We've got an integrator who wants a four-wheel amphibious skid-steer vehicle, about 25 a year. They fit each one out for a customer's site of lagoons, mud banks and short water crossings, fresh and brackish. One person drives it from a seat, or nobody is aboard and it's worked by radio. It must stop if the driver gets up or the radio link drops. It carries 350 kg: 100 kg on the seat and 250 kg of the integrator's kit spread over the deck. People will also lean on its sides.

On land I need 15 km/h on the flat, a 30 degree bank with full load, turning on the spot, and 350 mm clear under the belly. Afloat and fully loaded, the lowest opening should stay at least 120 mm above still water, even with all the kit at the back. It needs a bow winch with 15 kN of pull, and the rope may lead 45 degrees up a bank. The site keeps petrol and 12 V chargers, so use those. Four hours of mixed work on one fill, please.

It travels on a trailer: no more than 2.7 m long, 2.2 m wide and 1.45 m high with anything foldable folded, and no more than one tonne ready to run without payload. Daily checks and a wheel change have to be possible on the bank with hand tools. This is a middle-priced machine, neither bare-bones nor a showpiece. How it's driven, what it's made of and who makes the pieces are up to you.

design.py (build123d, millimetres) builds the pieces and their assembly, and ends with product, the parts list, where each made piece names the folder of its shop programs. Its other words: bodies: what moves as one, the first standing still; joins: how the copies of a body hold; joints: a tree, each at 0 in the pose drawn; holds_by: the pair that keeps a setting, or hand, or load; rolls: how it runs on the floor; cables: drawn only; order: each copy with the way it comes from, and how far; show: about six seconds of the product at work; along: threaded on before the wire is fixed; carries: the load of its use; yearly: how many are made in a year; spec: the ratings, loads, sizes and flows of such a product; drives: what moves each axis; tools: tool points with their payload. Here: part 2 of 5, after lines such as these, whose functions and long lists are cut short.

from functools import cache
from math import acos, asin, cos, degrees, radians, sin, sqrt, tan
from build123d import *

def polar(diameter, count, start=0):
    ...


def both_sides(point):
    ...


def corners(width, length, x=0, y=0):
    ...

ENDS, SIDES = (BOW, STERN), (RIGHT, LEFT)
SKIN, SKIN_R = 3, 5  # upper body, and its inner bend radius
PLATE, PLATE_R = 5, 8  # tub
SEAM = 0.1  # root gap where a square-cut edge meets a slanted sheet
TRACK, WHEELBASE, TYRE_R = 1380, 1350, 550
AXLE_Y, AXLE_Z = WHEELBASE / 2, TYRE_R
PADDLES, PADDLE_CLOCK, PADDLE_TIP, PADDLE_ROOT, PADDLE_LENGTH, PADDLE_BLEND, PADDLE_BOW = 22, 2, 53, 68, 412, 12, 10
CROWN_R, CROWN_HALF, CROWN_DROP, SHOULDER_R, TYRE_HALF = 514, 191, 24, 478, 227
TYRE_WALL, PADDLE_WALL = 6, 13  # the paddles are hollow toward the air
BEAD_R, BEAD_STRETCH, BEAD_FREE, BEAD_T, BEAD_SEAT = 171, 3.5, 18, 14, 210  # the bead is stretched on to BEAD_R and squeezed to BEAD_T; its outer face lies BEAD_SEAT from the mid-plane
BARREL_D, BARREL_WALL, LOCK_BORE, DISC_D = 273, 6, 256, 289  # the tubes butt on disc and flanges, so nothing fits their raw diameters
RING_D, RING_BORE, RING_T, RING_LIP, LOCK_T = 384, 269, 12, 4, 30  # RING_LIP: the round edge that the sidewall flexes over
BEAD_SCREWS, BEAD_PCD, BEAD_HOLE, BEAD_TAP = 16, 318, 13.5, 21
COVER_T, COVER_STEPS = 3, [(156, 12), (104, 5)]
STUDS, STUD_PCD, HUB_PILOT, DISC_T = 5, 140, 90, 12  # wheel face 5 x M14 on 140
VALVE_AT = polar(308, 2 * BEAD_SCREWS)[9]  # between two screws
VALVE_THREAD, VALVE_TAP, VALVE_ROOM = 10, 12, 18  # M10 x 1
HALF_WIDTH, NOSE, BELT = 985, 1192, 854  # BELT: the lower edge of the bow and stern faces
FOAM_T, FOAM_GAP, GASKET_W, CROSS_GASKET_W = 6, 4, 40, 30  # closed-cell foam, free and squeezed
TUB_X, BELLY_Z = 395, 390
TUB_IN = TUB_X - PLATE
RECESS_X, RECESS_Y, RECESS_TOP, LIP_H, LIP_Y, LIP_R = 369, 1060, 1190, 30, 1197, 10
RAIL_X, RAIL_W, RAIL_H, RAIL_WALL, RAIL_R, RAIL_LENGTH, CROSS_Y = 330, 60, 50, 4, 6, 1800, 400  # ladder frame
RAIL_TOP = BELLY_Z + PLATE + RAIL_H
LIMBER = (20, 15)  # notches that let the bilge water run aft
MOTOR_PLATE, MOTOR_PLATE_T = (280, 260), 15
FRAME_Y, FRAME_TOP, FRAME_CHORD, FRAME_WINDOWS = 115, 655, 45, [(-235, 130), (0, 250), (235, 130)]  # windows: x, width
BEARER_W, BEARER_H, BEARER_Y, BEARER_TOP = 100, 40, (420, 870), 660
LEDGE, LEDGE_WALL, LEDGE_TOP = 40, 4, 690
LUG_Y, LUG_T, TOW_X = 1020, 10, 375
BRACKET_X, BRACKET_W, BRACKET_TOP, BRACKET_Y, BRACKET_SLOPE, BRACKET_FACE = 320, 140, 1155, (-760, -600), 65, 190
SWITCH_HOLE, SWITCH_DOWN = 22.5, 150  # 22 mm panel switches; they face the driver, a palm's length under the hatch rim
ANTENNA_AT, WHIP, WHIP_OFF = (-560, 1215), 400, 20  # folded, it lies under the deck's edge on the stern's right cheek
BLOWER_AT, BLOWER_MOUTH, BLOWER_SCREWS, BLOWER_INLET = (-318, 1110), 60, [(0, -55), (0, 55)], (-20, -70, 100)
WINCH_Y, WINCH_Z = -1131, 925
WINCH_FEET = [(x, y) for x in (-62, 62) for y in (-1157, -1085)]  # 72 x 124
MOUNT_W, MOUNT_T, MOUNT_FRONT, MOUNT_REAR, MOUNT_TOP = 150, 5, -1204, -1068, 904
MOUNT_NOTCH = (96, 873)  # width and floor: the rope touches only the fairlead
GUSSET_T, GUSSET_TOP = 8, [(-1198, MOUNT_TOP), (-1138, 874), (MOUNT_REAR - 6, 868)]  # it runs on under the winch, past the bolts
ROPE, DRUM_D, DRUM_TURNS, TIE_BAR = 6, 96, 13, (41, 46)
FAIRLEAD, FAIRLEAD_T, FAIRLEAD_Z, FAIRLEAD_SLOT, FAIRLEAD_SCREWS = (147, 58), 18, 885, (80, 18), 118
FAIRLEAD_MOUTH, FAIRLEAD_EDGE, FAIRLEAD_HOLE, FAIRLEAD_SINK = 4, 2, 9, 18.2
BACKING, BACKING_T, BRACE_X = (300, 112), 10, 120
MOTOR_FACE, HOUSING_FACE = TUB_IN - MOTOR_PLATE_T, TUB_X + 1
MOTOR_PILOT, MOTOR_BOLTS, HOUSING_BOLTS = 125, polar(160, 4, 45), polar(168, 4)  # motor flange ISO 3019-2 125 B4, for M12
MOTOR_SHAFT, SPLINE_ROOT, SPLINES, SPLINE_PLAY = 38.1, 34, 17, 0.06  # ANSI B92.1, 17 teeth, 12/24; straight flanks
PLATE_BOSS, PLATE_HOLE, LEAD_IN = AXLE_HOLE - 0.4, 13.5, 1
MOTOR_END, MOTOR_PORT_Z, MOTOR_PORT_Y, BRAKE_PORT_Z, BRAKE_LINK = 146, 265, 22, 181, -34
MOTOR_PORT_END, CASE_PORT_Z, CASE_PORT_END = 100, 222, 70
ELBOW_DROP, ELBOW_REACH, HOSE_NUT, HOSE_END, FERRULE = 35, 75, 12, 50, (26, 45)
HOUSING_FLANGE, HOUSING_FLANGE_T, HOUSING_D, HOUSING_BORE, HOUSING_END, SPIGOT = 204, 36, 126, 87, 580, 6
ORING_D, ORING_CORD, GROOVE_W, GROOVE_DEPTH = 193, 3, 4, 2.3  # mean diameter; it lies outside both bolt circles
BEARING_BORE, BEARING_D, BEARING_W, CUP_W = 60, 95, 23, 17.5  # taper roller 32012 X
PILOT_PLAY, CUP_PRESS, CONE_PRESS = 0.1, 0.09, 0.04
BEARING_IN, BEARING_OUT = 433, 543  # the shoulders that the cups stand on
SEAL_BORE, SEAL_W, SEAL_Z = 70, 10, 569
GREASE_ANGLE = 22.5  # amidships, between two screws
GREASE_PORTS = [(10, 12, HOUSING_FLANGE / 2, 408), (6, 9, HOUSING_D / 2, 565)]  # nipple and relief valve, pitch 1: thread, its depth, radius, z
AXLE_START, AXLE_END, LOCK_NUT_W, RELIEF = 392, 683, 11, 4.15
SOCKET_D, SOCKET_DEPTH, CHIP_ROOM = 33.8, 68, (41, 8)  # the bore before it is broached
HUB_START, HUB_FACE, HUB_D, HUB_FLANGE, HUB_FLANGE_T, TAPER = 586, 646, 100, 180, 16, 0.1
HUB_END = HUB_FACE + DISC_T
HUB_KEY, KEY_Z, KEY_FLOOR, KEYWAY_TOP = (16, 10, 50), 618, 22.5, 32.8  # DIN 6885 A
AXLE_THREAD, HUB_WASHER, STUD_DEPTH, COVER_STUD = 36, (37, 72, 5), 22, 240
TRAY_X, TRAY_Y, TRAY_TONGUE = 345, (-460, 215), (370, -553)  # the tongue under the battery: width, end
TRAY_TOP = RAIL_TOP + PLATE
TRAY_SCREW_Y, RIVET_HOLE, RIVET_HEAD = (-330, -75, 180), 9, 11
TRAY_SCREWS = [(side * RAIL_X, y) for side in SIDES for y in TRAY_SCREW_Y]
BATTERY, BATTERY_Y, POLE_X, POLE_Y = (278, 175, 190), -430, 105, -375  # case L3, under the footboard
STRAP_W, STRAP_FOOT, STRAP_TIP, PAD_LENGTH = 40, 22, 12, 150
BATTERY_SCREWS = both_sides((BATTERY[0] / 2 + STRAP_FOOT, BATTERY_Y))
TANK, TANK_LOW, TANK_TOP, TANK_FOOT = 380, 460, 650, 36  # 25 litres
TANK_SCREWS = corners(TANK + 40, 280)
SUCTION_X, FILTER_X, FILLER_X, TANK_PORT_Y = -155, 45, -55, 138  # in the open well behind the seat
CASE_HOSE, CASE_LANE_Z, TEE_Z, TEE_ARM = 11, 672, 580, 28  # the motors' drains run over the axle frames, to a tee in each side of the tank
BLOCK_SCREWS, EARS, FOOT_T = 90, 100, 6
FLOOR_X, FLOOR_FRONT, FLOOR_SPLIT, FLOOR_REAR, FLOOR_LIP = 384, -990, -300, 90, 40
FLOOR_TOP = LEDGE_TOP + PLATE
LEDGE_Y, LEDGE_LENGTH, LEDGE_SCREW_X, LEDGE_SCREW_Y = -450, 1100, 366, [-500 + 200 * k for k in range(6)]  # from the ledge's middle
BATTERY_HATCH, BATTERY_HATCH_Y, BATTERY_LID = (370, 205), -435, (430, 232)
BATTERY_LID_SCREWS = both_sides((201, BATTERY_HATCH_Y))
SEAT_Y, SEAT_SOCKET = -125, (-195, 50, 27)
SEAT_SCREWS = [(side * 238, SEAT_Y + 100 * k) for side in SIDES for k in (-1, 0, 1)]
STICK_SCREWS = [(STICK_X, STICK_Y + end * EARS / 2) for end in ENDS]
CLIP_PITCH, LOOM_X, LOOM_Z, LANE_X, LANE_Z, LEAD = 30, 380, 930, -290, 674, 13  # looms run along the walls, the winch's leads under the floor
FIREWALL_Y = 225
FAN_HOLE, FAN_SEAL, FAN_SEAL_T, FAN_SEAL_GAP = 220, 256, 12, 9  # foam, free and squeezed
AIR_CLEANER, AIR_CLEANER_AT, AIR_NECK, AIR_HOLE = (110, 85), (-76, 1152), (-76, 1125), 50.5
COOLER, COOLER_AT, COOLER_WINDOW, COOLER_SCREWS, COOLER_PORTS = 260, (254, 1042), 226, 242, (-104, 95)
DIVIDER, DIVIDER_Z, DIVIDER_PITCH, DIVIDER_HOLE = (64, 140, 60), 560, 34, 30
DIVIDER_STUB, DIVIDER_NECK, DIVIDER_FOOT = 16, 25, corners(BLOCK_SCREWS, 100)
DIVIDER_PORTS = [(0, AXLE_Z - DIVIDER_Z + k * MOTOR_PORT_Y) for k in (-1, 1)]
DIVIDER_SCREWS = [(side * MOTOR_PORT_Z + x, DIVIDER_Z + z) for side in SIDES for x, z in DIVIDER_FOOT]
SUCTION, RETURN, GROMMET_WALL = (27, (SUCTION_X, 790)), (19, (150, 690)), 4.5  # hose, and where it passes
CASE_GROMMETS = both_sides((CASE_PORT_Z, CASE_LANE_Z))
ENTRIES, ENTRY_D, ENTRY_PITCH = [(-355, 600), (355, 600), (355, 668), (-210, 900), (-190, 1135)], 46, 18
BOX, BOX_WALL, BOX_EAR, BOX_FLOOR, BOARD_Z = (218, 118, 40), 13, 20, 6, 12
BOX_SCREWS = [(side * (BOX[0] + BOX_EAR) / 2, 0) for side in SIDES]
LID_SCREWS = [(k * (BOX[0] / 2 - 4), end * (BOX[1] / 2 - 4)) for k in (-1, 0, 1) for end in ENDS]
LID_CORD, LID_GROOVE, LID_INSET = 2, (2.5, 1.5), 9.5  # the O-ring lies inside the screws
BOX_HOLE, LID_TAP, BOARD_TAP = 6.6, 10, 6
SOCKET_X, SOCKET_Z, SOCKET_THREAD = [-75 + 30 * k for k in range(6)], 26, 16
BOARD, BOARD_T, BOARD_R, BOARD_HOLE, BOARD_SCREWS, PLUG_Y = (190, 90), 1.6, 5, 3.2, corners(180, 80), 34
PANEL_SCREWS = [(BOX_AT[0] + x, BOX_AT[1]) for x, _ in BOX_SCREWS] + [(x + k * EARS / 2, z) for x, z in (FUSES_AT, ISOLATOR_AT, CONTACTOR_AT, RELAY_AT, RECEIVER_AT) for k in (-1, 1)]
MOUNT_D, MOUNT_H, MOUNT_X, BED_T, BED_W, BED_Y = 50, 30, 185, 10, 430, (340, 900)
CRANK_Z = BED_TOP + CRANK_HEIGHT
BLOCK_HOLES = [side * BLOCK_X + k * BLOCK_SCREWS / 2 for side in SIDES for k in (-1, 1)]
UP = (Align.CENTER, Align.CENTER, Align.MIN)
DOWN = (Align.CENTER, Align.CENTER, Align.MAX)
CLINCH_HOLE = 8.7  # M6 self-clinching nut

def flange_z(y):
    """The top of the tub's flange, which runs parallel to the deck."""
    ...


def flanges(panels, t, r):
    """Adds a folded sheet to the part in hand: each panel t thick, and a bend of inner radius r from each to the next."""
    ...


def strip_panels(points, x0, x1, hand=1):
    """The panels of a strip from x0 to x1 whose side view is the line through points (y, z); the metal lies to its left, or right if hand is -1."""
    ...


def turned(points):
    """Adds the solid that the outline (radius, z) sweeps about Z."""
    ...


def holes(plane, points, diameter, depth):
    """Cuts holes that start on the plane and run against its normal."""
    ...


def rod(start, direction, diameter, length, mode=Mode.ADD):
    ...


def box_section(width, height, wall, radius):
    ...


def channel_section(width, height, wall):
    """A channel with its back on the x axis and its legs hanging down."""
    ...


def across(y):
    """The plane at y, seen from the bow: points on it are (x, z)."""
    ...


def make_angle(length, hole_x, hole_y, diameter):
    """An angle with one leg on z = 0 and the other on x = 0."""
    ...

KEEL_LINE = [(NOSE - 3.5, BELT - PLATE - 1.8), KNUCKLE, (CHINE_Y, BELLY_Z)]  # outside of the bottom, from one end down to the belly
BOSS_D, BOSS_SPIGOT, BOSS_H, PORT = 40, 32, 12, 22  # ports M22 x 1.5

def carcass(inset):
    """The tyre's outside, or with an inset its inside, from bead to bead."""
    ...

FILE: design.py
def arc_radius(half, rise):
    return (half**2 + rise**2) / (2 * rise)


@cache
def paddle(inset=0):
    """A paddle's outside, or with an inset its hollow; its tip is bowed across the tread."""
    tip, arc = TYRE_R - 0.6 - inset, arc_radius(PADDLE_LENGTH / 2, PADDLE_BOW)
    levels = ((SHOULDER_R - 20, PADDLE_ROOT, 2 * TYRE_HALF - 13), (tip + 1, PADDLE_TIP, PADDLE_LENGTH))
    block = Solid.make_loft([Wire.make_rect(width - 2 * inset, length - 2 * inset, Plane.YZ.offset(r)) for r, width, length in levels], ruled=True)
    return (block & Solid.make_cylinder(arc, 2 * PADDLE_ROOT, Plane((tip - arc, -PADDLE_ROOT, 0), z_dir=(0, 1, 0)))).solid()


def paddle_blend():
    """The round between a paddle's flanks and the tread; it follows the crown's arc."""
    arc, top = arc_radius(CROWN_HALF, CROWN_DROP), PADDLE_TIP / 2 + 1
    toe, sweep = top + 1.5 * PADDLE_BLEND, degrees(asin((CROWN_HALF - 2) / arc))
    with BuildSketch() as section:
        with BuildLine():
            Polyline((CROWN_R + PADDLE_BLEND, 0), (CROWN_R + PADDLE_BLEND, top))
            RadiusArc((CROWN_R + PADDLE_BLEND, top), (CROWN_R - 3, toe), 1.5 * PADDLE_BLEND)
            Polyline((CROWN_R - 3, toe), (CROWN_R - 4, toe), (CROWN_R - 4, 0))
            mirror(about=Plane.XZ)
        make_face()
    axis = Axis((CROWN_R - arc, 0, 0), (0, 1, 0))
    return Solid.revolve(section.face().rotate(axis, -sweep), 2 * sweep, axis)


def make_tyre():
    with BuildPart() as tyre:
        revolve(carcass(0), Axis.Z)
        with PolarLocations(0, PADDLES):
            add(paddle())
            add(paddle_blend())
        revolve(carcass(TYRE_WALL), Axis.Z, mode=Mode.SUBTRACT)
        with PolarLocations(0, PADDLES):
            add(paddle(PADDLE_WALL), mode=Mode.SUBTRACT)
    return tyre.part


FLANGE_BACK = BEAD_SEAT - LOCK_T
BARREL_LENGTH, INNER_BARREL_LENGTH = TRACK / 2 + FLANGE_BACK - HUB_END, HUB_FACE - TRACK / 2 + FLANGE_BACK


def make_barrel(length=BARREL_LENGTH):
    """A faced tube between disc and lock flange, welded on a mandrel that centres those two by their bores. It is the well that the tyre is levered on over"""
    with BuildPart() as barrel:
        Cylinder(BARREL_D / 2, length, align=UP)
        Hole(BARREL_D / 2 - BARREL_WALL)
    return barrel.part


def make_inner_barrel():
    return make_barrel(INNER_BARREL_LENGTH)


def make_lock_flange():
    """The bead sits on its step and against its lip; z = 0 is the land that the ring bottoms on. Its threads are blind"""
    bore = LOCK_BORE / 2
    with BuildPart() as flange:
        turned([(bore, 0), (BEAD_R - LEAD_IN, 0), (BEAD_R, -LEAD_IN), (BEAD_R, -BEAD_T), (RING_D / 2, -BEAD_T), (RING_D / 2, -LOCK_T), (bore, -LOCK_T)])
        fillet(flange.edges().filter_by(GeomType.CIRCLE).group_by(SortBy.RADIUS)[-1].sort_by(Axis.Z)[-1], RING_LIP)
        for x, y in polar(BEAD_PCD, BEAD_SCREWS):
            tapped((x, y, 0), (0, 0, -1), 12, BEAD_TAP)
        holes(Plane.XY, [VALVE_AT], VALVE_THREAD, VALVE_TAP)
        holes(Plane.XY, [VALVE_AT], VALVE_THREAD - 1, LOCK_T)
    return flange.part


def make_beadlock_ring(lip=RING_LIP):
    """It squeezes the bead and bottoms on the flange's land, on both sides of its screws; they take 40 N m."""
    with BuildPart() as ring:
        with BuildSketch():
            Circle(RING_D / 2)
            Circle(RING_BORE / 2, mode=Mode.SUBTRACT)
            with PolarLocations(BEAD_PCD / 2, BEAD_SCREWS):
                Circle(BEAD_HOLE / 2, mode=Mode.SUBTRACT)
            with Locations(VALVE_AT):
                Circle(VALVE_ROOM / 2, mode=Mode.SUBTRACT)
        extrude(amount=RING_T)
        if lip:
            fillet(ring.faces().sort_by(Axis.Z)[0].outer_wire().edges(), lip)
    return ring.part


def make_wheel_disc():
    with BuildPart() as disc:
        with BuildSketch():
            Circle(DISC_D / 2)
            Circle(HUB_PILOT / 2 + 0.25, mode=Mode.SUBTRACT)
            with PolarLocations(STUD_PCD / 2, STUDS):
                Circle(7.75, mode=Mode.SUBTRACT)
        extrude(amount=DISC_T)
    return disc.part


COVER_NUT, COVER_TAP, COVER_KEY = (30, 14), 20, (10.3, 8)  # the boss behind the cover, the depth of its M12 thread, and a socket for a 10 mm key


def cover_outline():
    rim, (boss, depth), z = RING_BORE / 2 - 0.3, COVER_NUT, COVER_T
    front = [(rim, z)]
    for diameter, height in COVER_STEPS:
        front += [(diameter / 2, z), (diameter / 2, z + height - 1), (diameter / 2 - 1, z + height)]
        z += height
    return [(boss / 2, -depth), (boss / 2, 0), (rim, 0)], front


def make_wheel_cover():
    """Spins onto the stud in the axle's end, is tightened with a hexagon key, and seats on the lock flange."""
    back, front = cover_outline()
    with BuildPart() as cover:
        turned([(0, back[0][1]), *back, *front, (0, front[-1][1])])
        tapped((0, 0, back[0][1]), (0, 0, 1), 12, COVER_TAP)
        Hole((12 - PITCH[12] - 0.05) / 2)
        extrude(hexagon(COVER_KEY[0], front[-1][1]), -COVER_KEY[1], mode=Mode.SUBTRACT)
    return cover.part


PITCH = {3: 0.5, 4: 0.7, 5: 0.8, 6: 1, 8: 1.25, 10: 1.5, 12: 1.75, 14: 2}


def tapped(start, direction, d, depth):
    """Cuts a blind tapped hole; the drill goes two pitches further."""
    rod(start, direction, d, depth, Mode.SUBTRACT)
    rod(start, direction, round(d - PITCH[d] - 0.01, 1), depth + 2 * PITCH[d], Mode.SUBTRACT)


# ---------------------------------------------------------------- winch: x is its axis


def make_winch_frame():
    """Motor, two drum supports with their feet, and the gear housing."""
    low = BELT + MOUNT_T - WINCH_Z
    with BuildPart() as winch:
        for side in SIDES:
            with BuildSketch(Plane.YZ.offset(side * 47)) as support:
                Polygon((-56, low), (60, low), (60, low + 22), (50, -20), (50, 55), (30, 55), (0, 53), (-30, 55), (-50, 55), (-50, -20), (-56, low + 22), align=None)
                fillet(support.vertices().group_by(Axis.X)[1].group_by(Axis.Y)[-1] + support.vertices().group_by(Axis.X)[-2].group_by(Axis.Y)[-1], 8)
            extrude(amount=7, both=True)
            with Locations((side * 55, 2, low)):
                Box(30, 116, 18, align=UP)
            for end in ENDS:  # the tie bars' screw heads
                rod((side * 54, end * TIE_BAR[0], TIE_BAR[1]), (side, 0, 0), 10, 4)
        for x, diameter, length in ((-54, 96, 8), (-62, 78, 20), (-82, 70, 80), (-162, 68, 1.5), (-163.5, 72, 18.5), (-182, 26, 3)):
            rod((x, 0, 0), (-1, 0, 0), diameter, length)
        for k in range(3):  # ribs round the motor's foot
            rod((-65 - 6 * k, 0, 0), (-1, 0, 0), 92 - 4 * k, 3)
        for x, diameter, length in ((54, 84, 66), (54, 92, 21), (76.5, 88, 18.5), (96.5, 86, 23.5)):
            rod((x, 0, 0), (1, 0, 0), diameter, length)
        rod((-40, 0, 0), (1, 0, 0), 30, 80)
        holes(Plane.XY.offset(low + 16), [(x, y - WINCH_Y) for x, y in WINCH_FEET], 8, 16)
    return winch.part


def make_winch_drum():
    half, layer = DRUM_TURNS * ROPE / 2, (DRUM_D - ROPE) / 2
    with BuildPart() as drum:
        with BuildSketch():
            with Locations((0, 15.05)):
                Rectangle(2 * half + 1, layer - 15.05 + 1, align=(Align.CENTER, Align.MIN))
            with Locations((0, layer)):
                with GridLocations(ROPE, 0, DRUM_TURNS, 1):
                    Circle(ROPE / 2)
        revolve(axis=Axis.X)
    return drum.part


def make_winch_knob():
    """The free-spool clutch."""
    with BuildPart() as knob:
        with BuildSketch(Plane.YZ):
            Circle(45)
            with PolarLocations(39, 5, 18):
                Circle(11)
        extrude(amount=26)
        chamfer(knob.faces().sort_by(Axis.X)[-1].edges(), 4)
    return knob.part


def make_winch_bar():
    with BuildPart() as bar:
        rod((-40, 0, 0), (1, 0, 0), 11, 80)
    return bar.part


def make_winch_mount():
    with BuildPart() as mount:
        flanges(strip_panels([(MOUNT_FRONT, MOUNT_TOP), (MOUNT_FRONT, BELT), (MOUNT_REAR - 6, BELT)], -MOUNT_W / 2, MOUNT_W / 2), MOUNT_T, PLATE_R)
        holes(Plane.XY.offset(BELT + MOUNT_T), WINCH_FEET, 9, MOUNT_T)
        holes(across(MOUNT_FRONT), [(side * FAIRLEAD_SCREWS / 2, FAIRLEAD_Z) for side in SIDES], FAIRLEAD_HOLE, MOUNT_T)
        with BuildSketch(across(MOUNT_FRONT)):
            with Locations((0, MOUNT_NOTCH[1])):
                RectangleRounded(MOUNT_NOTCH[0], FAIRLEAD[1], 6, align=(Align.CENTER, Align.MIN))
        extrude(amount=-MOUNT_T, mode=Mode.SUBTRACT)
    return mount.part


def make_winch_gusset():
    """Welded to each edge of the mount, for a rope that leads 45 degrees up; x and y are the vehicle's y and z."""
    with BuildPart() as gusset:
        with BuildSketch() as outline:
            Polygon((MOUNT_FRONT, BELT), (GUSSET_TOP[-1][0], BELT), *GUSSET_TOP[::-1], (MOUNT_FRONT, MOUNT_TOP), align=None)
            fillet(outline.vertices().sort_by_distance((MOUNT_FRONT, BELT, 0))[0], PLATE_R + MOUNT_T)
        extrude(amount=GUSSET_T)
    return gusset.part


def fairlead_outline():
    (length, height), tip = FAIRLEAD, 17
    with BuildSketch() as outline:
        Polygon((-30, -height / 2), (30, -height / 2), (length / 2, -tip), (length / 2, tip), (30, height / 2), (-30, height / 2), (-length / 2, tip), (-length / 2, -tip), align=None)
        fillet(outline.vertices().filter_by_position(Axis.X, -40, 40), 40)
        fillet(outline.vertices().filter_by(lambda v: abs(v.X) > length / 2 - 1), 20)
    return outline.sketch


def make_fairlead():
    """Duplex stainless steel, polished for the rope; its face is z = 0."""
    with BuildPart() as hawse:
        extrude(fairlead_outline(), FAIRLEAD_T, dir=(0, 0, -1))
        fillet(hawse.faces().sort_by(Axis.Z)[-1].edges(), FAIRLEAD_EDGE)
        with BuildSketch():
            SlotOverall(*FAIRLEAD_SLOT)
        extrude(amount=-FAIRLEAD_T, mode=Mode.SUBTRACT)
        for k in (0, -1):
            fillet(hawse.faces().sort_by(Axis.Z)[k].inner_wires()[0].edges(), FAIRLEAD_MOUTH)
        with GridLocations(FAIRLEAD_SCREWS, 0, 2, 1):
            CounterSinkHole(FAIRLEAD_HOLE / 2, FAIRLEAD_SINK / 2, counter_sink_angle=90)
    return hawse.part


# ---------------------------------------------------------------- standard parts

CAP_HEAD = {3: (5.5, 2.5), 4: (7, 3), 5: (8.5, 4), 6: (10, 5), 8: (13, 6), 10: (16, 8), 12: (18, 10), 14: (21, 12)}  # head, key


def hexagon(across_flats, z=0):
    with BuildSketch(Plane.XY.offset(z)) as flats:
        RegularPolygon(across_flats / 2, 6, major_radius=False)
    return flats.sketch


@cache
def make_cap_screw(d, length):
    """ISO 4762"""
    head, key = CAP_HEAD[d]
    with BuildPart() as screw:
        turned([(0, -length), (d * 0.45, -length), (d / 2, d * 0.05 - length), (d / 2, 0), (head / 2, 0), (head / 2, d * 0.9), (head / 2 - d * 0.1, d), (0, d)])
        extrude(hexagon(key, d), -d * 0.55, mode=Mode.SUBTRACT)
    return screw.part


def make_countersunk_screw(d, length):
    """ISO 10642"""
    with BuildPart() as screw:
        turned([(0, -length), (d / 2, -length), (d / 2, -0.62 * d), (1.12 * d, 0), (0, 0)])
        extrude(hexagon(5), -3, mode=Mode.SUBTRACT)
    return screw.part


@cache
def make_nut(d, across_flats, height):
    with BuildPart() as nut:
        extrude(hexagon(across_flats), height)
        Hole(d / 2)
    return nut.part


@cache
def make_nyloc(d, across_flats, height):
    """ISO 7040"""
    with BuildPart() as nut:
        extrude(hexagon(across_flats), height)
        turned([(0, height), (across_flats * 0.47, height), (across_flats * 0.4, height + 0.3 * d), (0, height + 0.3 * d)])
        Hole(d / 2)
    return nut.part


def make_hex_bolt(d, length, across_flats, height):
    """ISO 4017"""
    with BuildPart() as bolt:
        extrude(hexagon(across_flats), height)
        Cylinder(d / 2, length, align=DOWN)
    return bolt.part


def make_washer(bore, outside, thickness):
    with BuildPart() as washer:
        Cylinder(outside / 2, thickness, align=UP)
        Hole(bore / 2)
    return washer.part


def make_clinch_nut():
    with BuildPart() as nut:
        turned([(3, -0.9), (CLINCH_HOLE / 2, -0.9), (CLINCH_HOLE / 2, 0), (5.5, 0), (5.5, 4), (3, 4)])
    return nut.part


def make_gland(thread, across_flats, height):
    with BuildPart() as gland:
        Cylinder(thread / 2, 8, align=DOWN)
        extrude(hexagon(across_flats), 3.5)
        turned([(0, 3.5), (thread / 2, 3.5), (thread / 2, 5.5), (across_flats * 0.555, 5.5), (across_flats * 0.555, height - 5), (thread / 2, height), (0, height)])
        Hole(thread / 2 - 2.5)
    return gland.part


def make_threaded_rod(d, length):
    with BuildPart() as stud:
        Cylinder(d / 2, length, align=DOWN)
    return stud.part


# ---------------------------------------------------------------- frame in the tub, all


def make_rail():
    with BuildPart() as rail:
        extrude(Plane.XZ * box_section(RAIL_W, RAIL_H, RAIL_WALL, RAIL_R), RAIL_LENGTH / 2, both=True)
        with Locations(*[(0, y, RAIL_H / 2) for y in TRAY_SCREW_Y]):
            CounterSinkHole(RIVET_HOLE / 2, RIVET_HEAD / 2, 2 * RAIL_WALL, 90)
    return rail.part


def make_rivet_nut():
    with BuildPart() as nut:
        turned([(3.2, 0), (RIVET_HEAD / 2, 0), (RIVET_HOLE / 2, (RIVET_HOLE - RIVET_HEAD) / 2), (RIVET_HOLE / 2, -14), (3, -14), (3, -5), (3.2, -5)])
    return nut.part


def make_rail_plug():
    with BuildPart() as plug:
        for inset, depth in ((0, 3), (RAIL_WALL, -10)):
            with BuildSketch():
                RectangleRounded(RAIL_W - 2 * inset, RAIL_H - 2 * inset, RAIL_R - inset)
            extrude(amount=depth)
    return plug.part


def make_cross_member():
    """An angle on edge, with limber holes beside the rails and in the middle."""
    half = RAIL_X - RAIL_W / 2
    with BuildPart() as member:
        flanges(strip_panels([(0, -RAIL_H), (0, 0), (RAIL_H, 0)], -half, half, -1), PLATE, PLATE_R)
        with BuildSketch(across(0)):
            with Locations(*[(k * half, -RAIL_H) for k in (-1, 0, 1)]):
                RectangleRounded(3 * LIMBER[0], 2 * LIMBER[1], 8)
        extrude(amount=-PLATE, mode=Mode.SUBTRACT)
    return member.part


def make_firewall():
    """Welded to the bottom, the rails and both walls; its top edge presses into a gasket under the deck."""
    floor = BELLY_Z + PLATE
    with BuildPart() as wall:
        with BuildSketch(across(FIREWALL_Y)):
            with Locations((0, floor)):
                Rectangle(2 * TUB_IN, flange_z(FIREWALL_Y) - floor, align=(Align.CENTER, Align.MIN))
            with Locations(*both_sides((RAIL_X, floor))):
                Rectangle(RAIL_W + SEAM, 2 * RAIL_H + SEAM, mode=Mode.SUBTRACT)
                RectangleRounded(RAIL_W + 2 * LIMBER[0], 2 * LIMBER[1], 8, mode=Mode.SUBTRACT)
            with Locations(COOLER_AT):
                RectangleRounded(COOLER_WINDOW, COOLER_WINDOW, 30, mode=Mode.SUBTRACT)
        extrude(amount=-PLATE)
        ports = [(side * MOTOR_PORT_Z, AXLE_Z + k * MOTOR_PORT_Y) for side in SIDES for k in (-1, 1)]
        for points, diameter in (([(0, CRANK_Z)], FAN_HOLE), ([AIR_NECK], AIR_HOLE), (ports, DIVIDER_HOLE), (ENTRIES, ENTRY_D), (CASE_GROMMETS, CASE_HOSE + 2 * GROMMET_WALL), *[([at], hose + 2 * GROMMET_WALL) for hose, at in (SUCTION, RETURN)],
                                 (corners(COOLER_SCREWS, COOLER_SCREWS, *COOLER_AT), 7), (PANEL_SCREWS + DIVIDER_SCREWS, CLINCH_HOLE)):
            holes(across(FIREWALL_Y), points, diameter, PLATE)
    return wall.part


def make_fan_seal():
    """Between the firewall and the engine's fan shroud, so that the fan can't draw the bay's hot air."""
    return make_washer(FAN_HOLE, FAN_SEAL, FAN_SEAL_T)


def make_grommet(diameter, bore, bores=((0, 0),)):
    """Its groove holds the firewall, which lies under z = 0."""
    r = diameter / 2
    with BuildPart() as grommet:
        turned([(0, 3), (r + 4, 3), (r + 4, 0), (r, 0), (r, -PLATE), (r + 1.5, -PLATE), (r - 1, -PLATE - 3), (0, -PLATE - 3)])
        holes(Plane.XY.offset(3), bores, bore + 0.2, PLATE + 6)
    return grommet.part


def make_motor_plate():
    """Its boss locates it in the tub's side, where it is welded all round; then the boss is faced and the pilot bored, in line across the tub."""
    height = HOUSING_FACE - MOTOR_FACE
    with BuildPart() as plate:
        Box(*MOTOR_PLATE, MOTOR_PLATE_T, align=UP)
        Cylinder(PLATE_BOSS / 2, height, align=UP)
        Hole(MOTOR_PILOT / 2)
        chamfer(plate.edges().filter_by(GeomType.CIRCLE).group_by(SortBy.RADIUS)[0], LEAD_IN)
        holes(Plane.XY.offset(height), MOTOR_BOLTS + HOUSING_BOLTS, PLATE_HOLE, height)
    return plate.part


def make_axle_frame():
    """Two of them tie each axle's motor plates together and take the wheels' bending; hoses and cables pass its windows."""
    height = FRAME_TOP - RAIL_TOP
    with BuildPart() as plate:
        with BuildSketch():
            Rectangle(2 * MOTOR_FACE, height)
            for x, width in FRAME_WINDOWS:
                with Locations((x, 0)):
                    RectangleRounded(width, height - 2 * FRAME_CHORD, 20, mode=Mode.SUBTRACT)
        extrude(amount=PLATE / 2, both=True)
    return plate.part


def make_bearer():
    with BuildPart() as bearer:
        extrude(Plane.YZ * channel_section(BEARER_W, BEARER_H, PLATE), TUB_IN, both=True)
        holes(Plane.XY, both_sides((MOUNT_X, 0)), 11, PLATE)
        holes(Plane.XY, [(x, 0) for x in BLOCK_HOLES], CLINCH_HOLE, PLATE)
    return bearer.part


def make_ledge():
    """One leg on the tub wall, one under the floor."""
    return make_angle(LEDGE_LENGTH, TUB_IN - LEDGE_SCREW_X, LEDGE_SCREW_Y, CLINCH_HOLE)


def make_eye(foot, reach, eye):
    with BuildPart() as lug:
        with BuildSketch() as outline:
            Polygon((0, -foot / 2), (reach, -eye - 3), (reach, eye + 3), (0, foot / 2), align=None)
            fillet(outline.vertices().group_by(Axis.X)[-1], eye + 3)
            with Locations((reach - eye - 6, 0)):
                Circle(eye / 2, mode=Mode.SUBTRACT)
        extrude(amount=LUG_T / 2, both=True)
    return lug.part


def make_lifting_lug():
    """For lashing the vehicle down, and for the bare tub in the shop; the whole vehicle is slung round its axle housings."""
    return make_eye(110, 58, 22)


def make_tow_eye():
    """Two of them on the stern, next to the side walls; at the bow the winch's rope serves."""
    return make_eye(180, 68, 30)


SWITCH_FACE = Plane((0, BRACKET_Y[1], BRACKET_TOP), x_dir=(1, 0, 0), z_dir=(0, sin(radians(BRACKET_SLOPE)), cos(radians(BRACKET_SLOPE))))


def make_switch_bracket():
    foot = SWITCH_FACE.from_local_coords((0, BRACKET_FACE))
    with BuildPart() as bracket:
        flanges(strip_panels([(y, BRACKET_TOP) for y in BRACKET_Y] + [(foot.Y, foot.Z)], -BRACKET_W / 2, BRACKET_W / 2, -1), SKIN, SKIN_R)
        holes(SWITCH_FACE, [(0, SWITCH_DOWN)], SWITCH_HOLE, SKIN)
    return bracket.part


BACKING_Y = WINCH_FEET[0][1] / 2 + WINCH_FEET[1][1] / 2


def make_winch_backing():
    with BuildPart() as backing:
        with BuildSketch():
            RectangleRounded(*BACKING, 8)
        extrude(amount=BACKING_T)
        holes(Plane.XY.offset(BACKING_T), [(x, y - BACKING_Y) for x, y in WINCH_FEET], 9, BACKING_T)
    return backing.part


def make_winch_brace():
    """It takes the winch's pull from the backing plate into the bow."""
    (y0, z0), (y1, z1) = KEEL_LINE[:2]
    lean = (y0 - y1) / (z0 - z1)
    inside = lambda z: (-y1 - (z - z1) * lean + PLATE * sqrt(1 + lean**2), z)
    top, low = BELT - PLATE - BACKING_T, z1 + 25
    with BuildPart() as brace:
        with BuildSketch(Plane.YZ):
            Polygon(inside(top), inside(low), (inside(low)[0] + 20, low), (-RECESS_Y, top), align=None)
        extrude(amount=PLATE / 2, both=True)
    return brace.part


def make_port_boss():
    with BuildPart() as boss:
        turned([(PORT / 2, -SKIN), (BOSS_SPIGOT / 2, -SKIN), (BOSS_SPIGOT / 2, 0), (BOSS_D / 2, 0), (BOSS_D / 2, BOSS_H - 0.5), (BOSS_D / 2 - 0.5, BOSS_H), (PORT / 2, BOSS_H)])
    return boss.part


def make_port_fitting(diameter, height, pipe=0):
    """A plug, hose tail, breather or filter on an M22 x 1.5 stub; a pipe reaches under the oil."""
    with BuildPart() as fitting:
        Cylinder(PORT / 2, 12, align=DOWN)
        extrude(hexagon(27), 8)
        if height:
            rod((0, 0, 8), (0, 0, 1), diameter, height)
        if pipe:
            rod((0, 0, -12), (0, 0, -1), 18, pipe)
    return fitting.part


def make_drain_tee():
    """Takes the case drains of one side's motors into the tank, past cooler and filter."""
    with BuildPart() as tee:
        add(make_port_fitting(20, 22))
        rod((-TEE_ARM, 0, CASE_PORT_Z - TANK / 2 - BOSS_H), (1, 0, 0), 14, 2 * TEE_ARM)
    return tee.part


def swivel_nut():
    """Adds the nut that draws a hose's end on to its port's cone, at z = 0."""
    extrude(hexagon(27, -HOSE_NUT), HOSE_NUT + 4)
    holes(Plane.XY, [(0, 0)], PORT, HOSE_NUT)


def make_hose_elbow():
    with BuildPart() as elbow:
        with BuildLine() as path:
            FilletPolyline((0, 0, 0), (0, 0, ELBOW_DROP), (ELBOW_REACH, 0, ELBOW_DROP), radius=25)
        with BuildSketch():
            Circle(8)
        sweep(path=path.wire())
        rod((ELBOW_REACH, 0, ELBOW_DROP), (-1, 0, 0), *FERRULE)
        swivel_nut()
    return elbow.part


def make_hose_end():
    with BuildPart() as end:
        rod((0, 0, HOSE_END), (0, 0, -1), *FERRULE)
        Cylinder(8, HOSE_END, align=UP)
        swivel_nut()
    return end.part


# ---------------------------------------------------------------- axle units, all


def housing_outline():
    start, flange = HOUSING_FACE - SPIGOT, HOUSING_FACE + HOUSING_FLANGE_T
    pilot, seat, bore = (MOTOR_PILOT - PILOT_PLAY) / 2, (BEARING_D - CUP_PRESS) / 2, HOUSING_BORE / 2
    outside = [(pilot - 1, start), (pilot, start + 1), (pilot, HOUSING_FACE), (HOUSING_FLANGE / 2, HOUSING_FACE), (HOUSING_FLANGE / 2, flange - 1), (HOUSING_FLANGE / 2 - 1, flange),
               (HOUSING_D / 2 + 14, flange), (HOUSING_D / 2, flange + 24), (HOUSING_D / 2, HOUSING_END - 2), (HOUSING_D / 2 - 2, HOUSING_END)]
    inside = [(seat + 1, HOUSING_END), (seat, HOUSING_END - 1), (seat, BEARING_OUT), (bore, BEARING_OUT), (bore, BEARING_IN), (seat, BEARING_IN), (seat, start + 1), (seat + 1, start)]
    return outside, inside


HOUSING_TAP = 25
GREASE_WAY = Vector(*polar(2, 1, GREASE_ANGLE)[0])

def make_axle_housing():
    """It is packed with marine grease: in at the spline, through both bearings, and out at the relief valve behind the seal. The motor's flange is set in sealant."""
    with BuildPart() as housing:
        turned(sum(housing_outline(), []))
        with BuildSketch(Plane.XY.offset(HOUSING_FACE)):
            Circle((ORING_D + GROOVE_W) / 2)
            Circle((ORING_D - GROOVE_W) / 2, mode=Mode.SUBTRACT)
        extrude(amount=GROOVE_DEPTH, mode=Mode.SUBTRACT)
        for x, y in MOTOR_BOLTS + HOUSING_BOLTS:
            tapped((x, y, HOUSING_FACE), (0, 0, 1), 12, HOUSING_TAP)
        for d, depth, radius, z in GREASE_PORTS:
            mouth = GREASE_WAY * radius + Vector(0, 0, z)
            rod(mouth, -GREASE_WAY, d, depth, Mode.SUBTRACT)
            rod(mouth, -GREASE_WAY, d - 1, radius, Mode.SUBTRACT)
    return housing.part


def make_grease_nipple():
    """DIN 71412 A"""
    with BuildPart() as nipple:
        extrude(hexagon(11), 3)
        turned([(0, -5.5), (5, -5.5), (5, 0), (3.5, 0), (3.5, 4), (2.4, 6.5), (3.25, 8.5), (2, 10.5), (0, 10.5)])
    return nipple.part


def make_grease_relief():
    with BuildPart() as valve:
        extrude(hexagon(9), 5)
        turned([(0, -5.5), (3, -5.5), (3, 0), (3.5, 0), (3.5, 8), (0, 8)])
    return valve.part


def taper_r(z):
    return BEARING_BORE / 2 - (z - HUB_START) * TAPER / 2


TAPER_END, AXLE_COLLAR, LOCK_FACE = HUB_END - 2, BEARING_OUT + BEARING_W, BEARING_IN - BEARING_W
RELIEFS = [(BEARING_BORE - 3, LOCK_FACE + 1 - RELIEF), (AXLE_THREAD - 3, TAPER_END)]  # diameter, inboard edge


def axle_outline(stock=0):
    """Thread and inner seat, the waist that the outer cone slides over, outer seat and seal land, and the hub's end; `stock` is left for grinding."""
    neck, seat, land, thread = BEARING_BORE / 2, (BEARING_BORE + CONE_PRESS) / 2 + stock, SEAL_BORE / 2 + stock, AXLE_THREAD / 2
    inner = [(neck - 1.5, AXLE_START), (neck, AXLE_START + 1.5), (neck, RELIEFS[0][1]), (seat, RELIEFS[0][1] + RELIEF)]
    waist = [(seat, BEARING_IN + 1), (neck - 0.5, BEARING_IN + 4), (neck - 0.5, BEARING_OUT - 4), (seat, BEARING_OUT - 1)]
    outer = [(seat, AXLE_COLLAR), (land - 1, AXLE_COLLAR), (land, AXLE_COLLAR + 2), (land, HUB_START - 3)]
    end = [(land - 1, HUB_START - 2), (neck, HUB_START - 2), (neck, HUB_START), (taper_r(TAPER_END), TAPER_END), (thread, TAPER_END), (thread, AXLE_END - 1.5), (thread - 1.5, AXLE_END)]
    return inner, waist, outer, end


def spline_points(major, minor, teeth, play=0):
    """The outline of a spline with 30 degree flanks; `play` comes off the shaft all round."""
    lean = (major - minor) / 2 * tan(radians(30)) / 2
    tooth = (major + minor) / 4 * radians(90 / teeth) - play
    corner = [(minor / 2 - play, -tooth - lean), (major / 2 - play, lean - tooth), (major / 2 - play, tooth - lean), (minor / 2 - play, tooth + lean)]
    return [(r * cos(radians(360 * k / teeth) + arc / r), r * sin(radians(360 * k / teeth) + arc / r)) for k in range(teeth) for r, arc in corner]


def spline(z, *sizes):
    return Face(Wire.make_polygon([(x, y, z) for x, y in spline_points(*sizes)]))


def make_axle():
    """The motor's splined shaft enters one end; the hub sits on the 1:10 taper at the other."""
    floor, socket = AXLE_START + SOCKET_DEPTH, SOCKET_D / 2
    with BuildPart() as axle:
        turned([*sum(axle_outline(), []), (0, AXLE_END), (0, floor), (CHIP_ROOM[0] / 2, floor), (CHIP_ROOM[0] / 2, floor - CHIP_ROOM[1]), (socket, floor - CHIP_ROOM[1]), (socket, AXLE_START + 1), (socket + 1, AXLE_START)])
        for d, z in RELIEFS:
            revolve(Face(Wire.make_polygon([(d / 2, 0, z), (d / 2 + 2, 0, z), (d / 2 + 2, 0, z + RELIEF), (d / 2, 0, z + RELIEF)])), Axis.Z, mode=Mode.SUBTRACT)
        extrude(spline(AXLE_START, MOTOR_SHAFT, SPLINE_ROOT, SPLINES), SOCKET_DEPTH - CHIP_ROOM[1], mode=Mode.SUBTRACT)
        extrude(key_outline(), 20, dir=(1, 0, 0), mode=Mode.SUBTRACT)
        tapped((0, 0, AXLE_END), (0, 0, -1), 12, STUD_DEPTH)
    return axle.part


def key_outline():
    with BuildSketch(Plane.YZ.offset(KEY_FLOOR)) as outline:
        with Locations((0, KEY_Z)):
            SlotOverall(HUB_KEY[2], HUB_KEY[0], rotation=90)
    return outline.sketch


def make_hub_key():
    with BuildPart() as key:
        extrude(key_outline(), HUB_KEY[1], dir=(1, 0, 0))
    return key.part


def hub_outline():
    back = HUB_FACE - HUB_FLANGE_T
    outside = [(HUB_D / 2 - 1, HUB_START), (HUB_D / 2, HUB_START + 1), (HUB_D / 2, back - 4), (HUB_D / 2 + 4, back), (HUB_FLANGE / 2, back), (HUB_FLANGE / 2, HUB_FACE - 1), (HUB_FLANGE / 2 - 1, HUB_FACE),
               (HUB_PILOT / 2, HUB_FACE), (HUB_PILOT / 2, HUB_END - 1), (HUB_PILOT / 2 - 1, HUB_END)]
    return outside, [(taper_r(HUB_END) + 0.5, HUB_END), (taper_r(HUB_END - 0.5), HUB_END - 0.5), (taper_r(HUB_START + 1), HUB_START + 1), (taper_r(HUB_START) + 1, HUB_START)]


def make_hub():
    with BuildPart() as hub:
        turned(sum(hub_outline(), []))
        with Locations((0, 0, HUB_START)):
            Box(KEYWAY_TOP, HUB_KEY[0] + 0.04, HUB_END - HUB_START, align=(Align.MIN, Align.CENTER, Align.MIN), mode=Mode.SUBTRACT)
        holes(Plane.XY.offset(HUB_FACE), polar(STUD_PCD, STUDS), 14, HUB_FLANGE_T)
    return hub.part


def make_bearing_cup():
    with BuildPart() as cup:
        turned([(40, 0), (BEARING_D / 2, 0), (BEARING_D / 2, CUP_W), (45, CUP_W)])
    return cup.part


def make_bearing_cone():
    """The inner ring with its rollers and cage."""
    with BuildPart() as cone:
        turned([(BEARING_BORE / 2, 0), (39.95, 0), (44.95, CUP_W), (40, BEARING_W), (BEARING_BORE / 2, BEARING_W)])
    return cone.part


def make_lock_nut():
    """KM12, M60 x 2"""
    with BuildPart() as nut:
        turned([(30, 0), (40, 0), (40, 8), (36.5, LOCK_NUT_W), (30, LOCK_NUT_W)])
        with PolarLocations(40, 4):
            Box(6, 7, LOCK_NUT_W, align=UP, mode=Mode.SUBTRACT)
    return nut.part


def make_o_ring():
    with BuildPart() as ring:
        Torus(ORING_D / 2, ORING_CORD / 2)
    return ring.part


def make_wheel_motor():
    """Flange, gerotor stack, port block, brake with its end cover, and speed sensor. Of its two case ports the upper takes the drain, and the lower is plugged."""
    with BuildPart() as motor:
        with BuildSketch(Plane.XY.offset(MOTOR_FACE)):
            RectangleRounded(146, 146, 16)
            with Locations(*MOTOR_BOLTS):
                Circle(PLATE_HOLE / 2, mode=Mode.SUBTRACT)
        extrude(amount=-18)
        rod((0, 0, MOTOR_FACE), (0, 0, 1), MOTOR_PILOT - 0.05, 8)
        turned([(0, MOTOR_END), (66, MOTOR_END), (66, 208), (58, 212), (58, 290), (64, 292), (64, 330), (56, 334), (56, MOTOR_FACE - 18), (0, MOTOR_FACE - 18)])
        with Locations((40, 0, MOTOR_PORT_Z)):
            Box(70, 80, 50)
        for y in (-MOTOR_PORT_Y, MOTOR_PORT_Y):
            rod((75, y, MOTOR_PORT_Z), (1, 0, 0), 27, 10)
            rod((MOTOR_PORT_END, y, MOTOR_PORT_Z), (-1, 0, 0), PORT, 25)
        rod((0, -CASE_PORT_END, CASE_PORT_Z), (0, 1, 0), 17, 2 * CASE_PORT_END)
        rod((60, 0, BRAKE_PORT_Z), (1, 0, 0), 17, 25)
        for x, y in polar(112, 8):
            rod((x, y, MOTOR_END), (0, 0, -1), 10, 5)
        rod((0, 0, MOTOR_END), (0, 0, -1), 18, 20)
        rod((BRAKE_LINK, 0, MOTOR_END), (0, 0, -1), 17, 15)
        rod((0, 0, MOTOR_FACE + 8), (0, 0, -1), MOTOR_SHAFT + 0.06, 90, Mode.SUBTRACT)
    return motor.part


def make_motor_shaft():
    with BuildPart() as shaft:
        rod((0, 0, MOTOR_FACE - 81.9), (0, 0, 1), MOTOR_SHAFT, AXLE_START - 2 - MOTOR_FACE + 81.9)
        extrude(spline(AXLE_START - 2, MOTOR_SHAFT, SPLINE_ROOT, SPLINES, SPLINE_PLAY), SOCKET_DEPTH - CHIP_ROOM[1])
    return shaft.part


def make_tyre_valve():
    """It stands out through the beadlock ring; each side of a wheel has one."""
    with BuildPart() as valve:
        Cylinder(VALVE_THREAD / 2, 8, align=DOWN)
        extrude(hexagon(12), 6)
        Cylinder(4, RING_T + 12, align=UP)
    return valve.part


# ---------------------------------------------------------------- tray and floors, all


def make_tray():
    with BuildPart() as tray:
        with BuildSketch():
            with Locations((0, sum(TRAY_Y) / 2)):
                RectangleRounded(2 * TRAY_X, TRAY_Y[1] - TRAY_Y[0], 15)
            with Locations((0, TRAY_TONGUE[1])):
                RectangleRounded(TRAY_TONGUE[0], 200, 15, align=(Align.CENTER, Align.MIN))
            RectangleRounded(TANK - 60, TANK - 60, 40, mode=Mode.SUBTRACT)
        extrude(amount=PLATE)
        holes(Plane.XY.offset(PLATE), TRAY_SCREWS, 7, PLATE)
        holes(Plane.XY.offset(PLATE), BATTERY_SCREWS + TANK_SCREWS, CLINCH_HOLE, PLATE)
    return tray.part


def hat_line(half, height, foot):
    return [(-half - foot, 0), (-half, 0), (-half, height), (half, height), (half, 0), (half + foot, 0)]


def make_battery_strap():
    """Holds the battery down through three foam pads; y lies across the vehicle."""
    with BuildPart() as strap:
        flanges(strip_panels(hat_line(BATTERY[0] / 2 + FOAM_GAP, BATTERY[2] + FOAM_GAP, STRAP_FOOT - FOAM_GAP + STRAP_TIP), -STRAP_W / 2, STRAP_W / 2), SKIN, SKIN)
        holes(Plane.XY.offset(SKIN), [(0, x) for x, _ in BATTERY_SCREWS], 7, SKIN)
    return strap.part


def make_strap_pad():
    with BuildPart() as pad:
        Box(STRAP_W - 4, PAD_LENGTH, FOAM_T, align=UP)
    return pad.part


def make_battery_fuse():
    """A pole clamp that carries the four main fuses under a cover."""
    with BuildPart() as fuse:
        with Locations((-10, 0)):
            Box(64, 60, 26, align=UP)
        Hole(12)
    return fuse.part


def make_battery():
    with BuildPart() as battery:
        Box(*BATTERY, align=UP)
        fillet(battery.edges().filter_by(Axis.X).group_by(Axis.Z)[-1] + battery.edges().filter_by(Axis.Z), 6)
        for side in SIDES:
            rod((side * POLE_X, POLE_Y - BATTERY_Y, BATTERY[2]), (0, 0, 1), 24, 22)
            with Locations((0, side * (STRAP_W / 2 + 25.2), BATTERY[2])):
                Box(120, 50, 8, align=UP)  # the strap lies between the vent covers
    return battery.part


def make_tank_hood():
    """The oil tank's top, two of its walls and its feet; y lies across the vehicle."""
    half = TANK / 2 - SKIN
    with BuildPart() as hood:
        flanges(strip_panels(hat_line(half, TANK_TOP - TRAY_TOP - SKIN, TANK_FOOT), -TANK / 2, TANK / 2), SKIN, SKIN_R)
        holes(Plane.XY.offset(SKIN), [(y, x) for x, y in TANK_SCREWS], 7, SKIN)
        holes(Plane.XY.offset(TANK_TOP - TRAY_TOP), [(TANK_PORT_Y, -x) for x in (SUCTION_X, FILTER_X, FILLER_X)], BOSS_SPIGOT + 0.3, SKIN)
        holes(across(-TANK / 2), [(0, TEE_Z - TRAY_TOP)], BOSS_SPIGOT + 0.3, TANK)
    return hood.part


def make_tank_trough():
    half, height = TANK / 2, TANK_TOP - SKIN - TANK_LOW
    walls = strip_panels([(-half, height), (-half, 0), (half, 0), (half, height)], SKIN - half, half - SKIN)
    for k in (0, 2):
        normal, wall = walls[k].normal_at(), walls[k].fillet_2d(SKIN_R, walls[k].vertices().group_by(Axis.Z)[-1])
        walls[k] = wall if wall.normal_at().dot(normal) > 0 else -wall
    with BuildPart() as trough:
        flanges(walls, SKIN, SKIN_R)
    return trough.part


def foot(width, length, screws):
    """Adds the base of a bought unit, with a screw hole at each end of x."""
    with BuildSketch() as base:
        RectangleRounded(width, length, 8)
        with GridLocations(screws, 0, 2, 1):
            Circle(3.3, mode=Mode.SUBTRACT)
    extrude(base.sketch, FOOT_T)


def make_flow_divider():
    """Its foot lies on the firewall, y up; the front motor's ports pass through the wall, the rear motor's face aft, the pump's are on top. The upper ports are one leg of the loop, the lower the other."""
    width, height, depth = DIVIDER
    with BuildPart() as divider:
        Box(BLOCK_SCREWS + 20, height, FOOT_T, align=UP)
        holes(Plane.XY.offset(FOOT_T), DIVIDER_FOOT, 6.6, FOOT_T)
        Box(*DIVIDER, align=UP)
        for k, port in zip((-1, 1), DIVIDER_PORTS):
            rod((k * DIVIDER_PITCH / 2, height / 2, depth / 2), (0, 1, 0), 27, 25)
            rod((*port, -DIVIDER_NECK), (0, 0, 1), PORT, DIVIDER_NECK + depth + DIVIDER_STUB)
    return divider.part


BILGE_PORT = 36


def make_valve_block():
    """Brake ports toward the bow, pump ports toward the middle, the solenoid on top, and beside it the hand pump with its lever."""
    with BuildPart() as block:
        foot(BLOCK_SCREWS + 20, 80, BLOCK_SCREWS)
        Box(66, 80, 90, align=UP)
        for k in (-1, 1):
            rod((k * 16, -40, 30), (0, -1, 0), 16, 20)
            rod((33, k * 20, 75), (1, 0, 0), 16, 20)
        rod((0, -20, 90), (0, 0, 1), 36, 35)
        rod((0, 22, 90), (0, 0, 1), 24, 45)
        rod((0, 22, 125), (1, 1, 0), 12, 60)
    return block.part


def make_oil_filter():
    """A filter head with two ports toward the bow, and its spin-on can."""
    with BuildPart() as head:
        foot(BLOCK_SCREWS + 20, 80, BLOCK_SCREWS)
        Box(66, 80, 44, align=UP)
        for k in (-1, 1):
            rod((k * 16, -40, 30), (0, -1, 0), 18, 20)
        turned([(0, 44), (36, 44), (36, 118), (30, 124), (0, 124)])
    return head.part


def make_blower():
    """Its mouth passes through the stern panel, on which z = 0 lies; its inlet faces down."""
    x, y, z = BLOWER_INLET
    with BuildPart() as blower:
        with BuildSketch():
            SlotOverall(134, 24, rotation=90)
        extrude(amount=16)
        turned([(0, -10), (BLOWER_MOUTH / 2, -10), (BLOWER_MOUTH / 2, 0), (45, 0), (45, 150), (0, 150)])
        rod((x, y, z), (0, 1, 0), 46, -y)
        holes(Plane.XY.offset(16), BLOWER_SCREWS, 6, 16)
    return blower.part


def make_bilge_pump():
    with BuildPart() as pump:
        turned([(0, 0), (42, 0), (42, 25), (32, 30), (32, 95), (26, 102), (0, 102)])
        rod((0, 0, BILGE_PORT), (0, 1, 0), 20, 60)
    return pump.part


def floor_holes(offsets):
    return [(side * LEDGE_SCREW_X, LEDGE_Y + y) for side in SIDES for y in offsets]


def floor_pan(front, rear):
    lip = LEDGE_TOP + FLOOR_LIP
    flanges(strip_panels([(front, lip), (front, LEDGE_TOP), (rear, LEDGE_TOP), (rear, lip)], -FLOOR_X, FLOOR_X), PLATE, PLATE_R)


def make_footboard():
    """Its ends are folded up to stiffen it, and the battery comes out through its hatch."""
    with BuildPart() as board:
        floor_pan(FLOOR_FRONT, FLOOR_SPLIT - 2)
        with BuildSketch(Plane.XY.offset(LEDGE_TOP)):
            with Locations((0, (FLOOR_FRONT + BATTERY_HATCH_Y - BATTERY_LID[1] / 2) / 2)):
                with GridLocations(150, 90, 4, 4):
                    SlotOverall(90, 16)
            with Locations((0, BATTERY_HATCH_Y)):
                RectangleRounded(*BATTERY_HATCH, 12)
        extrude(amount=PLATE, mode=Mode.SUBTRACT)
        for points, diameter in ((floor_holes(LEDGE_SCREW_Y[:4]), 7), (BATTERY_LID_SCREWS, CLINCH_HOLE)):
            holes(Plane.XY.offset(FLOOR_TOP), points, diameter, PLATE)
    return board.part


def make_battery_lid():
    with BuildPart() as lid:
        with BuildSketch():
            RectangleRounded(*BATTERY_LID, 15)
        extrude(amount=PLATE)
        holes(Plane.XY.offset(PLATE), [(x, 0) for x, _ in BATTERY_LID_SCREWS], 7, PLATE)
    return lid.part


def make_seat_floor():
    """It ends ahead of the oil tank's filler and filter."""
    with BuildPart() as floor:
        floor_pan(FLOOR_SPLIT + 2, FLOOR_REAR)
        for points, diameter in ((floor_holes(LEDGE_SCREW_Y[4:]), 7), (SEAT_SCREWS + STICK_SCREWS, CLINCH_HOLE)):
            holes(Plane.XY.offset(FLOOR_TOP), points, diameter, PLATE)
    return floor.part


def make_seat():
    """A low-backed pan seat on a flanged steel base; the switch under its cushion has a socket on the right."""
    with BuildPart() as seat:
        with BuildSketch(Plane.YZ) as side_view:
            Polygon((-215, 50), (190, 50), (205, 240), (150, 245), (115, 105), (-215, 120), align=None)
            fillet(side_view.vertices().filter_by(lambda v: v.Y > 60), 22)
        extrude(amount=220, both=True)
        Box(340, 280, 50, align=UP)
        rod(SEAT_SOCKET, (1, 0, 0), 18, 30)
        Box(504, 240, FOOT_T, align=UP)
        holes(Plane.XY.offset(FOOT_T), [(x, y - SEAT_Y) for x, y in SEAT_SCREWS], 7, FOOT_T)
    return seat.part


def make_isolator():
    """Its studs lie inside the case."""
    with BuildPart() as switch:
        add(make_sealed_unit(76, 80, 80))
        Cylinder(24, 86, align=UP)
        Box(12, 46, 102, align=UP)
    return switch.part


def make_antenna_mount():
    """A ratchet base: it holds the whip folded for transport, and upright, 340 above the deck, for radio work."""
    with BuildPart() as mount:
        turned([(0, -24), (5, -24), (5, -16), (11, -16), (11, 0), (19, 0), (19, 10), (6, 10), (6, 27), (10, 27), (10, 30), (0, 30)])
    return mount.part


def make_antenna():
    with BuildPart() as antenna:
        turned([(6.05, 10), (16, 10), (16, 26.9), (6.05, 26.9)])
        rod((12, 0, WHIP_OFF), (1, 0, 0), 13, 45)
        rod((12, 0, WHIP_OFF), (1, 0, 0), 6, WHIP - 12)
    return antenna.part


def make_cable_clip(cable, reach, slot=0):
    """Holds two cables `reach` off a wall, or off the edge of a sheet that its slot grips."""
    with BuildPart() as clip:
        with BuildSketch():
            with Locations((0, -2 * slot)):
                RectangleRounded(CLIP_PITCH + 24, 2 * slot + reach + cable / 2 + 4, 2, align=(Align.CENTER, Align.MIN))
            with Locations(*both_sides((CLIP_PITCH / 2, reach))):
                Circle(cable / 2 + 0.1, mode=Mode.SUBTRACT)
        extrude(amount=7, both=True)
        if slot:
            Box(2 * CLIP_PITCH, 2 * slot, slot - 0.06, align=(Align.CENTER, Align.MAX, Align.CENTER), mode=Mode.SUBTRACT)
    return clip.part


def make_joystick():
    with BuildPart() as stick:
        foot(EARS + 20, 80, EARS)
        Box(72, 72, 110, align=UP)
        turned([(0, 110), (30, 110), (12, 150), (17, 165), (20, 225), (12, 238), (0, 238)])
        with Locations((-20, 0, 195)):
            Box(18, 16, 50)  # enable trigger
    return stick.part


def make_sealed_unit(width, length, height):
    """A potted case on a two-hole base: receiver, safety relay, fuse box or contactor."""
    with BuildPart() as unit:
        foot(EARS + 20, length, EARS)
        with BuildSketch():
            RectangleRounded(width, length, 8)
        extrude(amount=height)
    return unit.part


def make_panel_switch(knob, height):
    """A 22 mm switch; its contact block lies behind the panel."""
    with BuildPart() as switch:
        turned([(0, -45), (10, -45), (10, -16), (11, -16), (11, 0), (15, 0), (15, 8), (9, 8), (9, 14), (knob / 2, 14), (knob / 2, height - 4), (knob / 2 - 6, height), (0, height)])
    return switch.part


KEY_BODY = (44, 62)  # square, and deep


def make_key_switch():
    """A cam switch behind the panel, with its lock and key in front."""
    with BuildPart() as switch:
        with Locations((0, 0, -SKIN)):
            Box(KEY_BODY[0], KEY_BODY[0], KEY_BODY[1], align=DOWN)
        turned([(0, -SKIN), (11, -SKIN), (11, 9), (9, 9), (9, 14), (0, 14)])
        Box(2.5, 16, 32, align=UP)
    return switch.part


def make_control_box():
    length, width, height = BOX
    with BuildPart() as box:
        extrude(box_outline(), height)
        with Locations(*[(side * (length / 2 + BOX_EAR), 0, FOOT_T) for side in SIDES]):
            Box(2 * BOX_EAR, width, height, align=UP, mode=Mode.SUBTRACT)
        for sketch, level in zip(box_pockets(), (BOARD_Z, BOX_FLOOR)):
            extrude(Pos(0, 0, level) * sketch, height, mode=Mode.SUBTRACT)
        with BuildSketch(Plane.XY.offset(height)):
            add(lid_line(LID_GROOVE[0] / 2))
            add(lid_line(-LID_GROOVE[0] / 2), mode=Mode.SUBTRACT)
        extrude(amount=-LID_GROOVE[1], mode=Mode.SUBTRACT)
        holes(Plane.XY.offset(FOOT_T), BOX_SCREWS, BOX_HOLE, FOOT_T)
        for x, y in LID_SCREWS:
            tapped((x, y, height), (0, 0, -1), 4, LID_TAP)
        for x, y in BOARD_SCREWS:
            tapped((x, y, BOARD_Z), (0, 0, -1), 3, BOARD_TAP)
        for end in ENDS:
            for x in SOCKET_X:
                rod((x, end * width / 2, SOCKET_Z), (0, -end, 0), SOCKET_THREAD, BOX_WALL, Mode.SUBTRACT)
    return box.part


def make_box_socket():
    """A sealed, keyed socket whose short leads plug into the board, drawn with the loom's plug screwed on."""
    with BuildPart() as socket:
        Cylinder(SOCKET_THREAD / 2, 8, align=DOWN)
        extrude(hexagon(19), 5)
        turned([(0, 5), (6, 5), (6, 9), (7.5, 9), (7.5, 19), (6.5, 20), (6.5, 34), (5, 42), (0, 42)])
        Hole(3.6)
    return socket.part
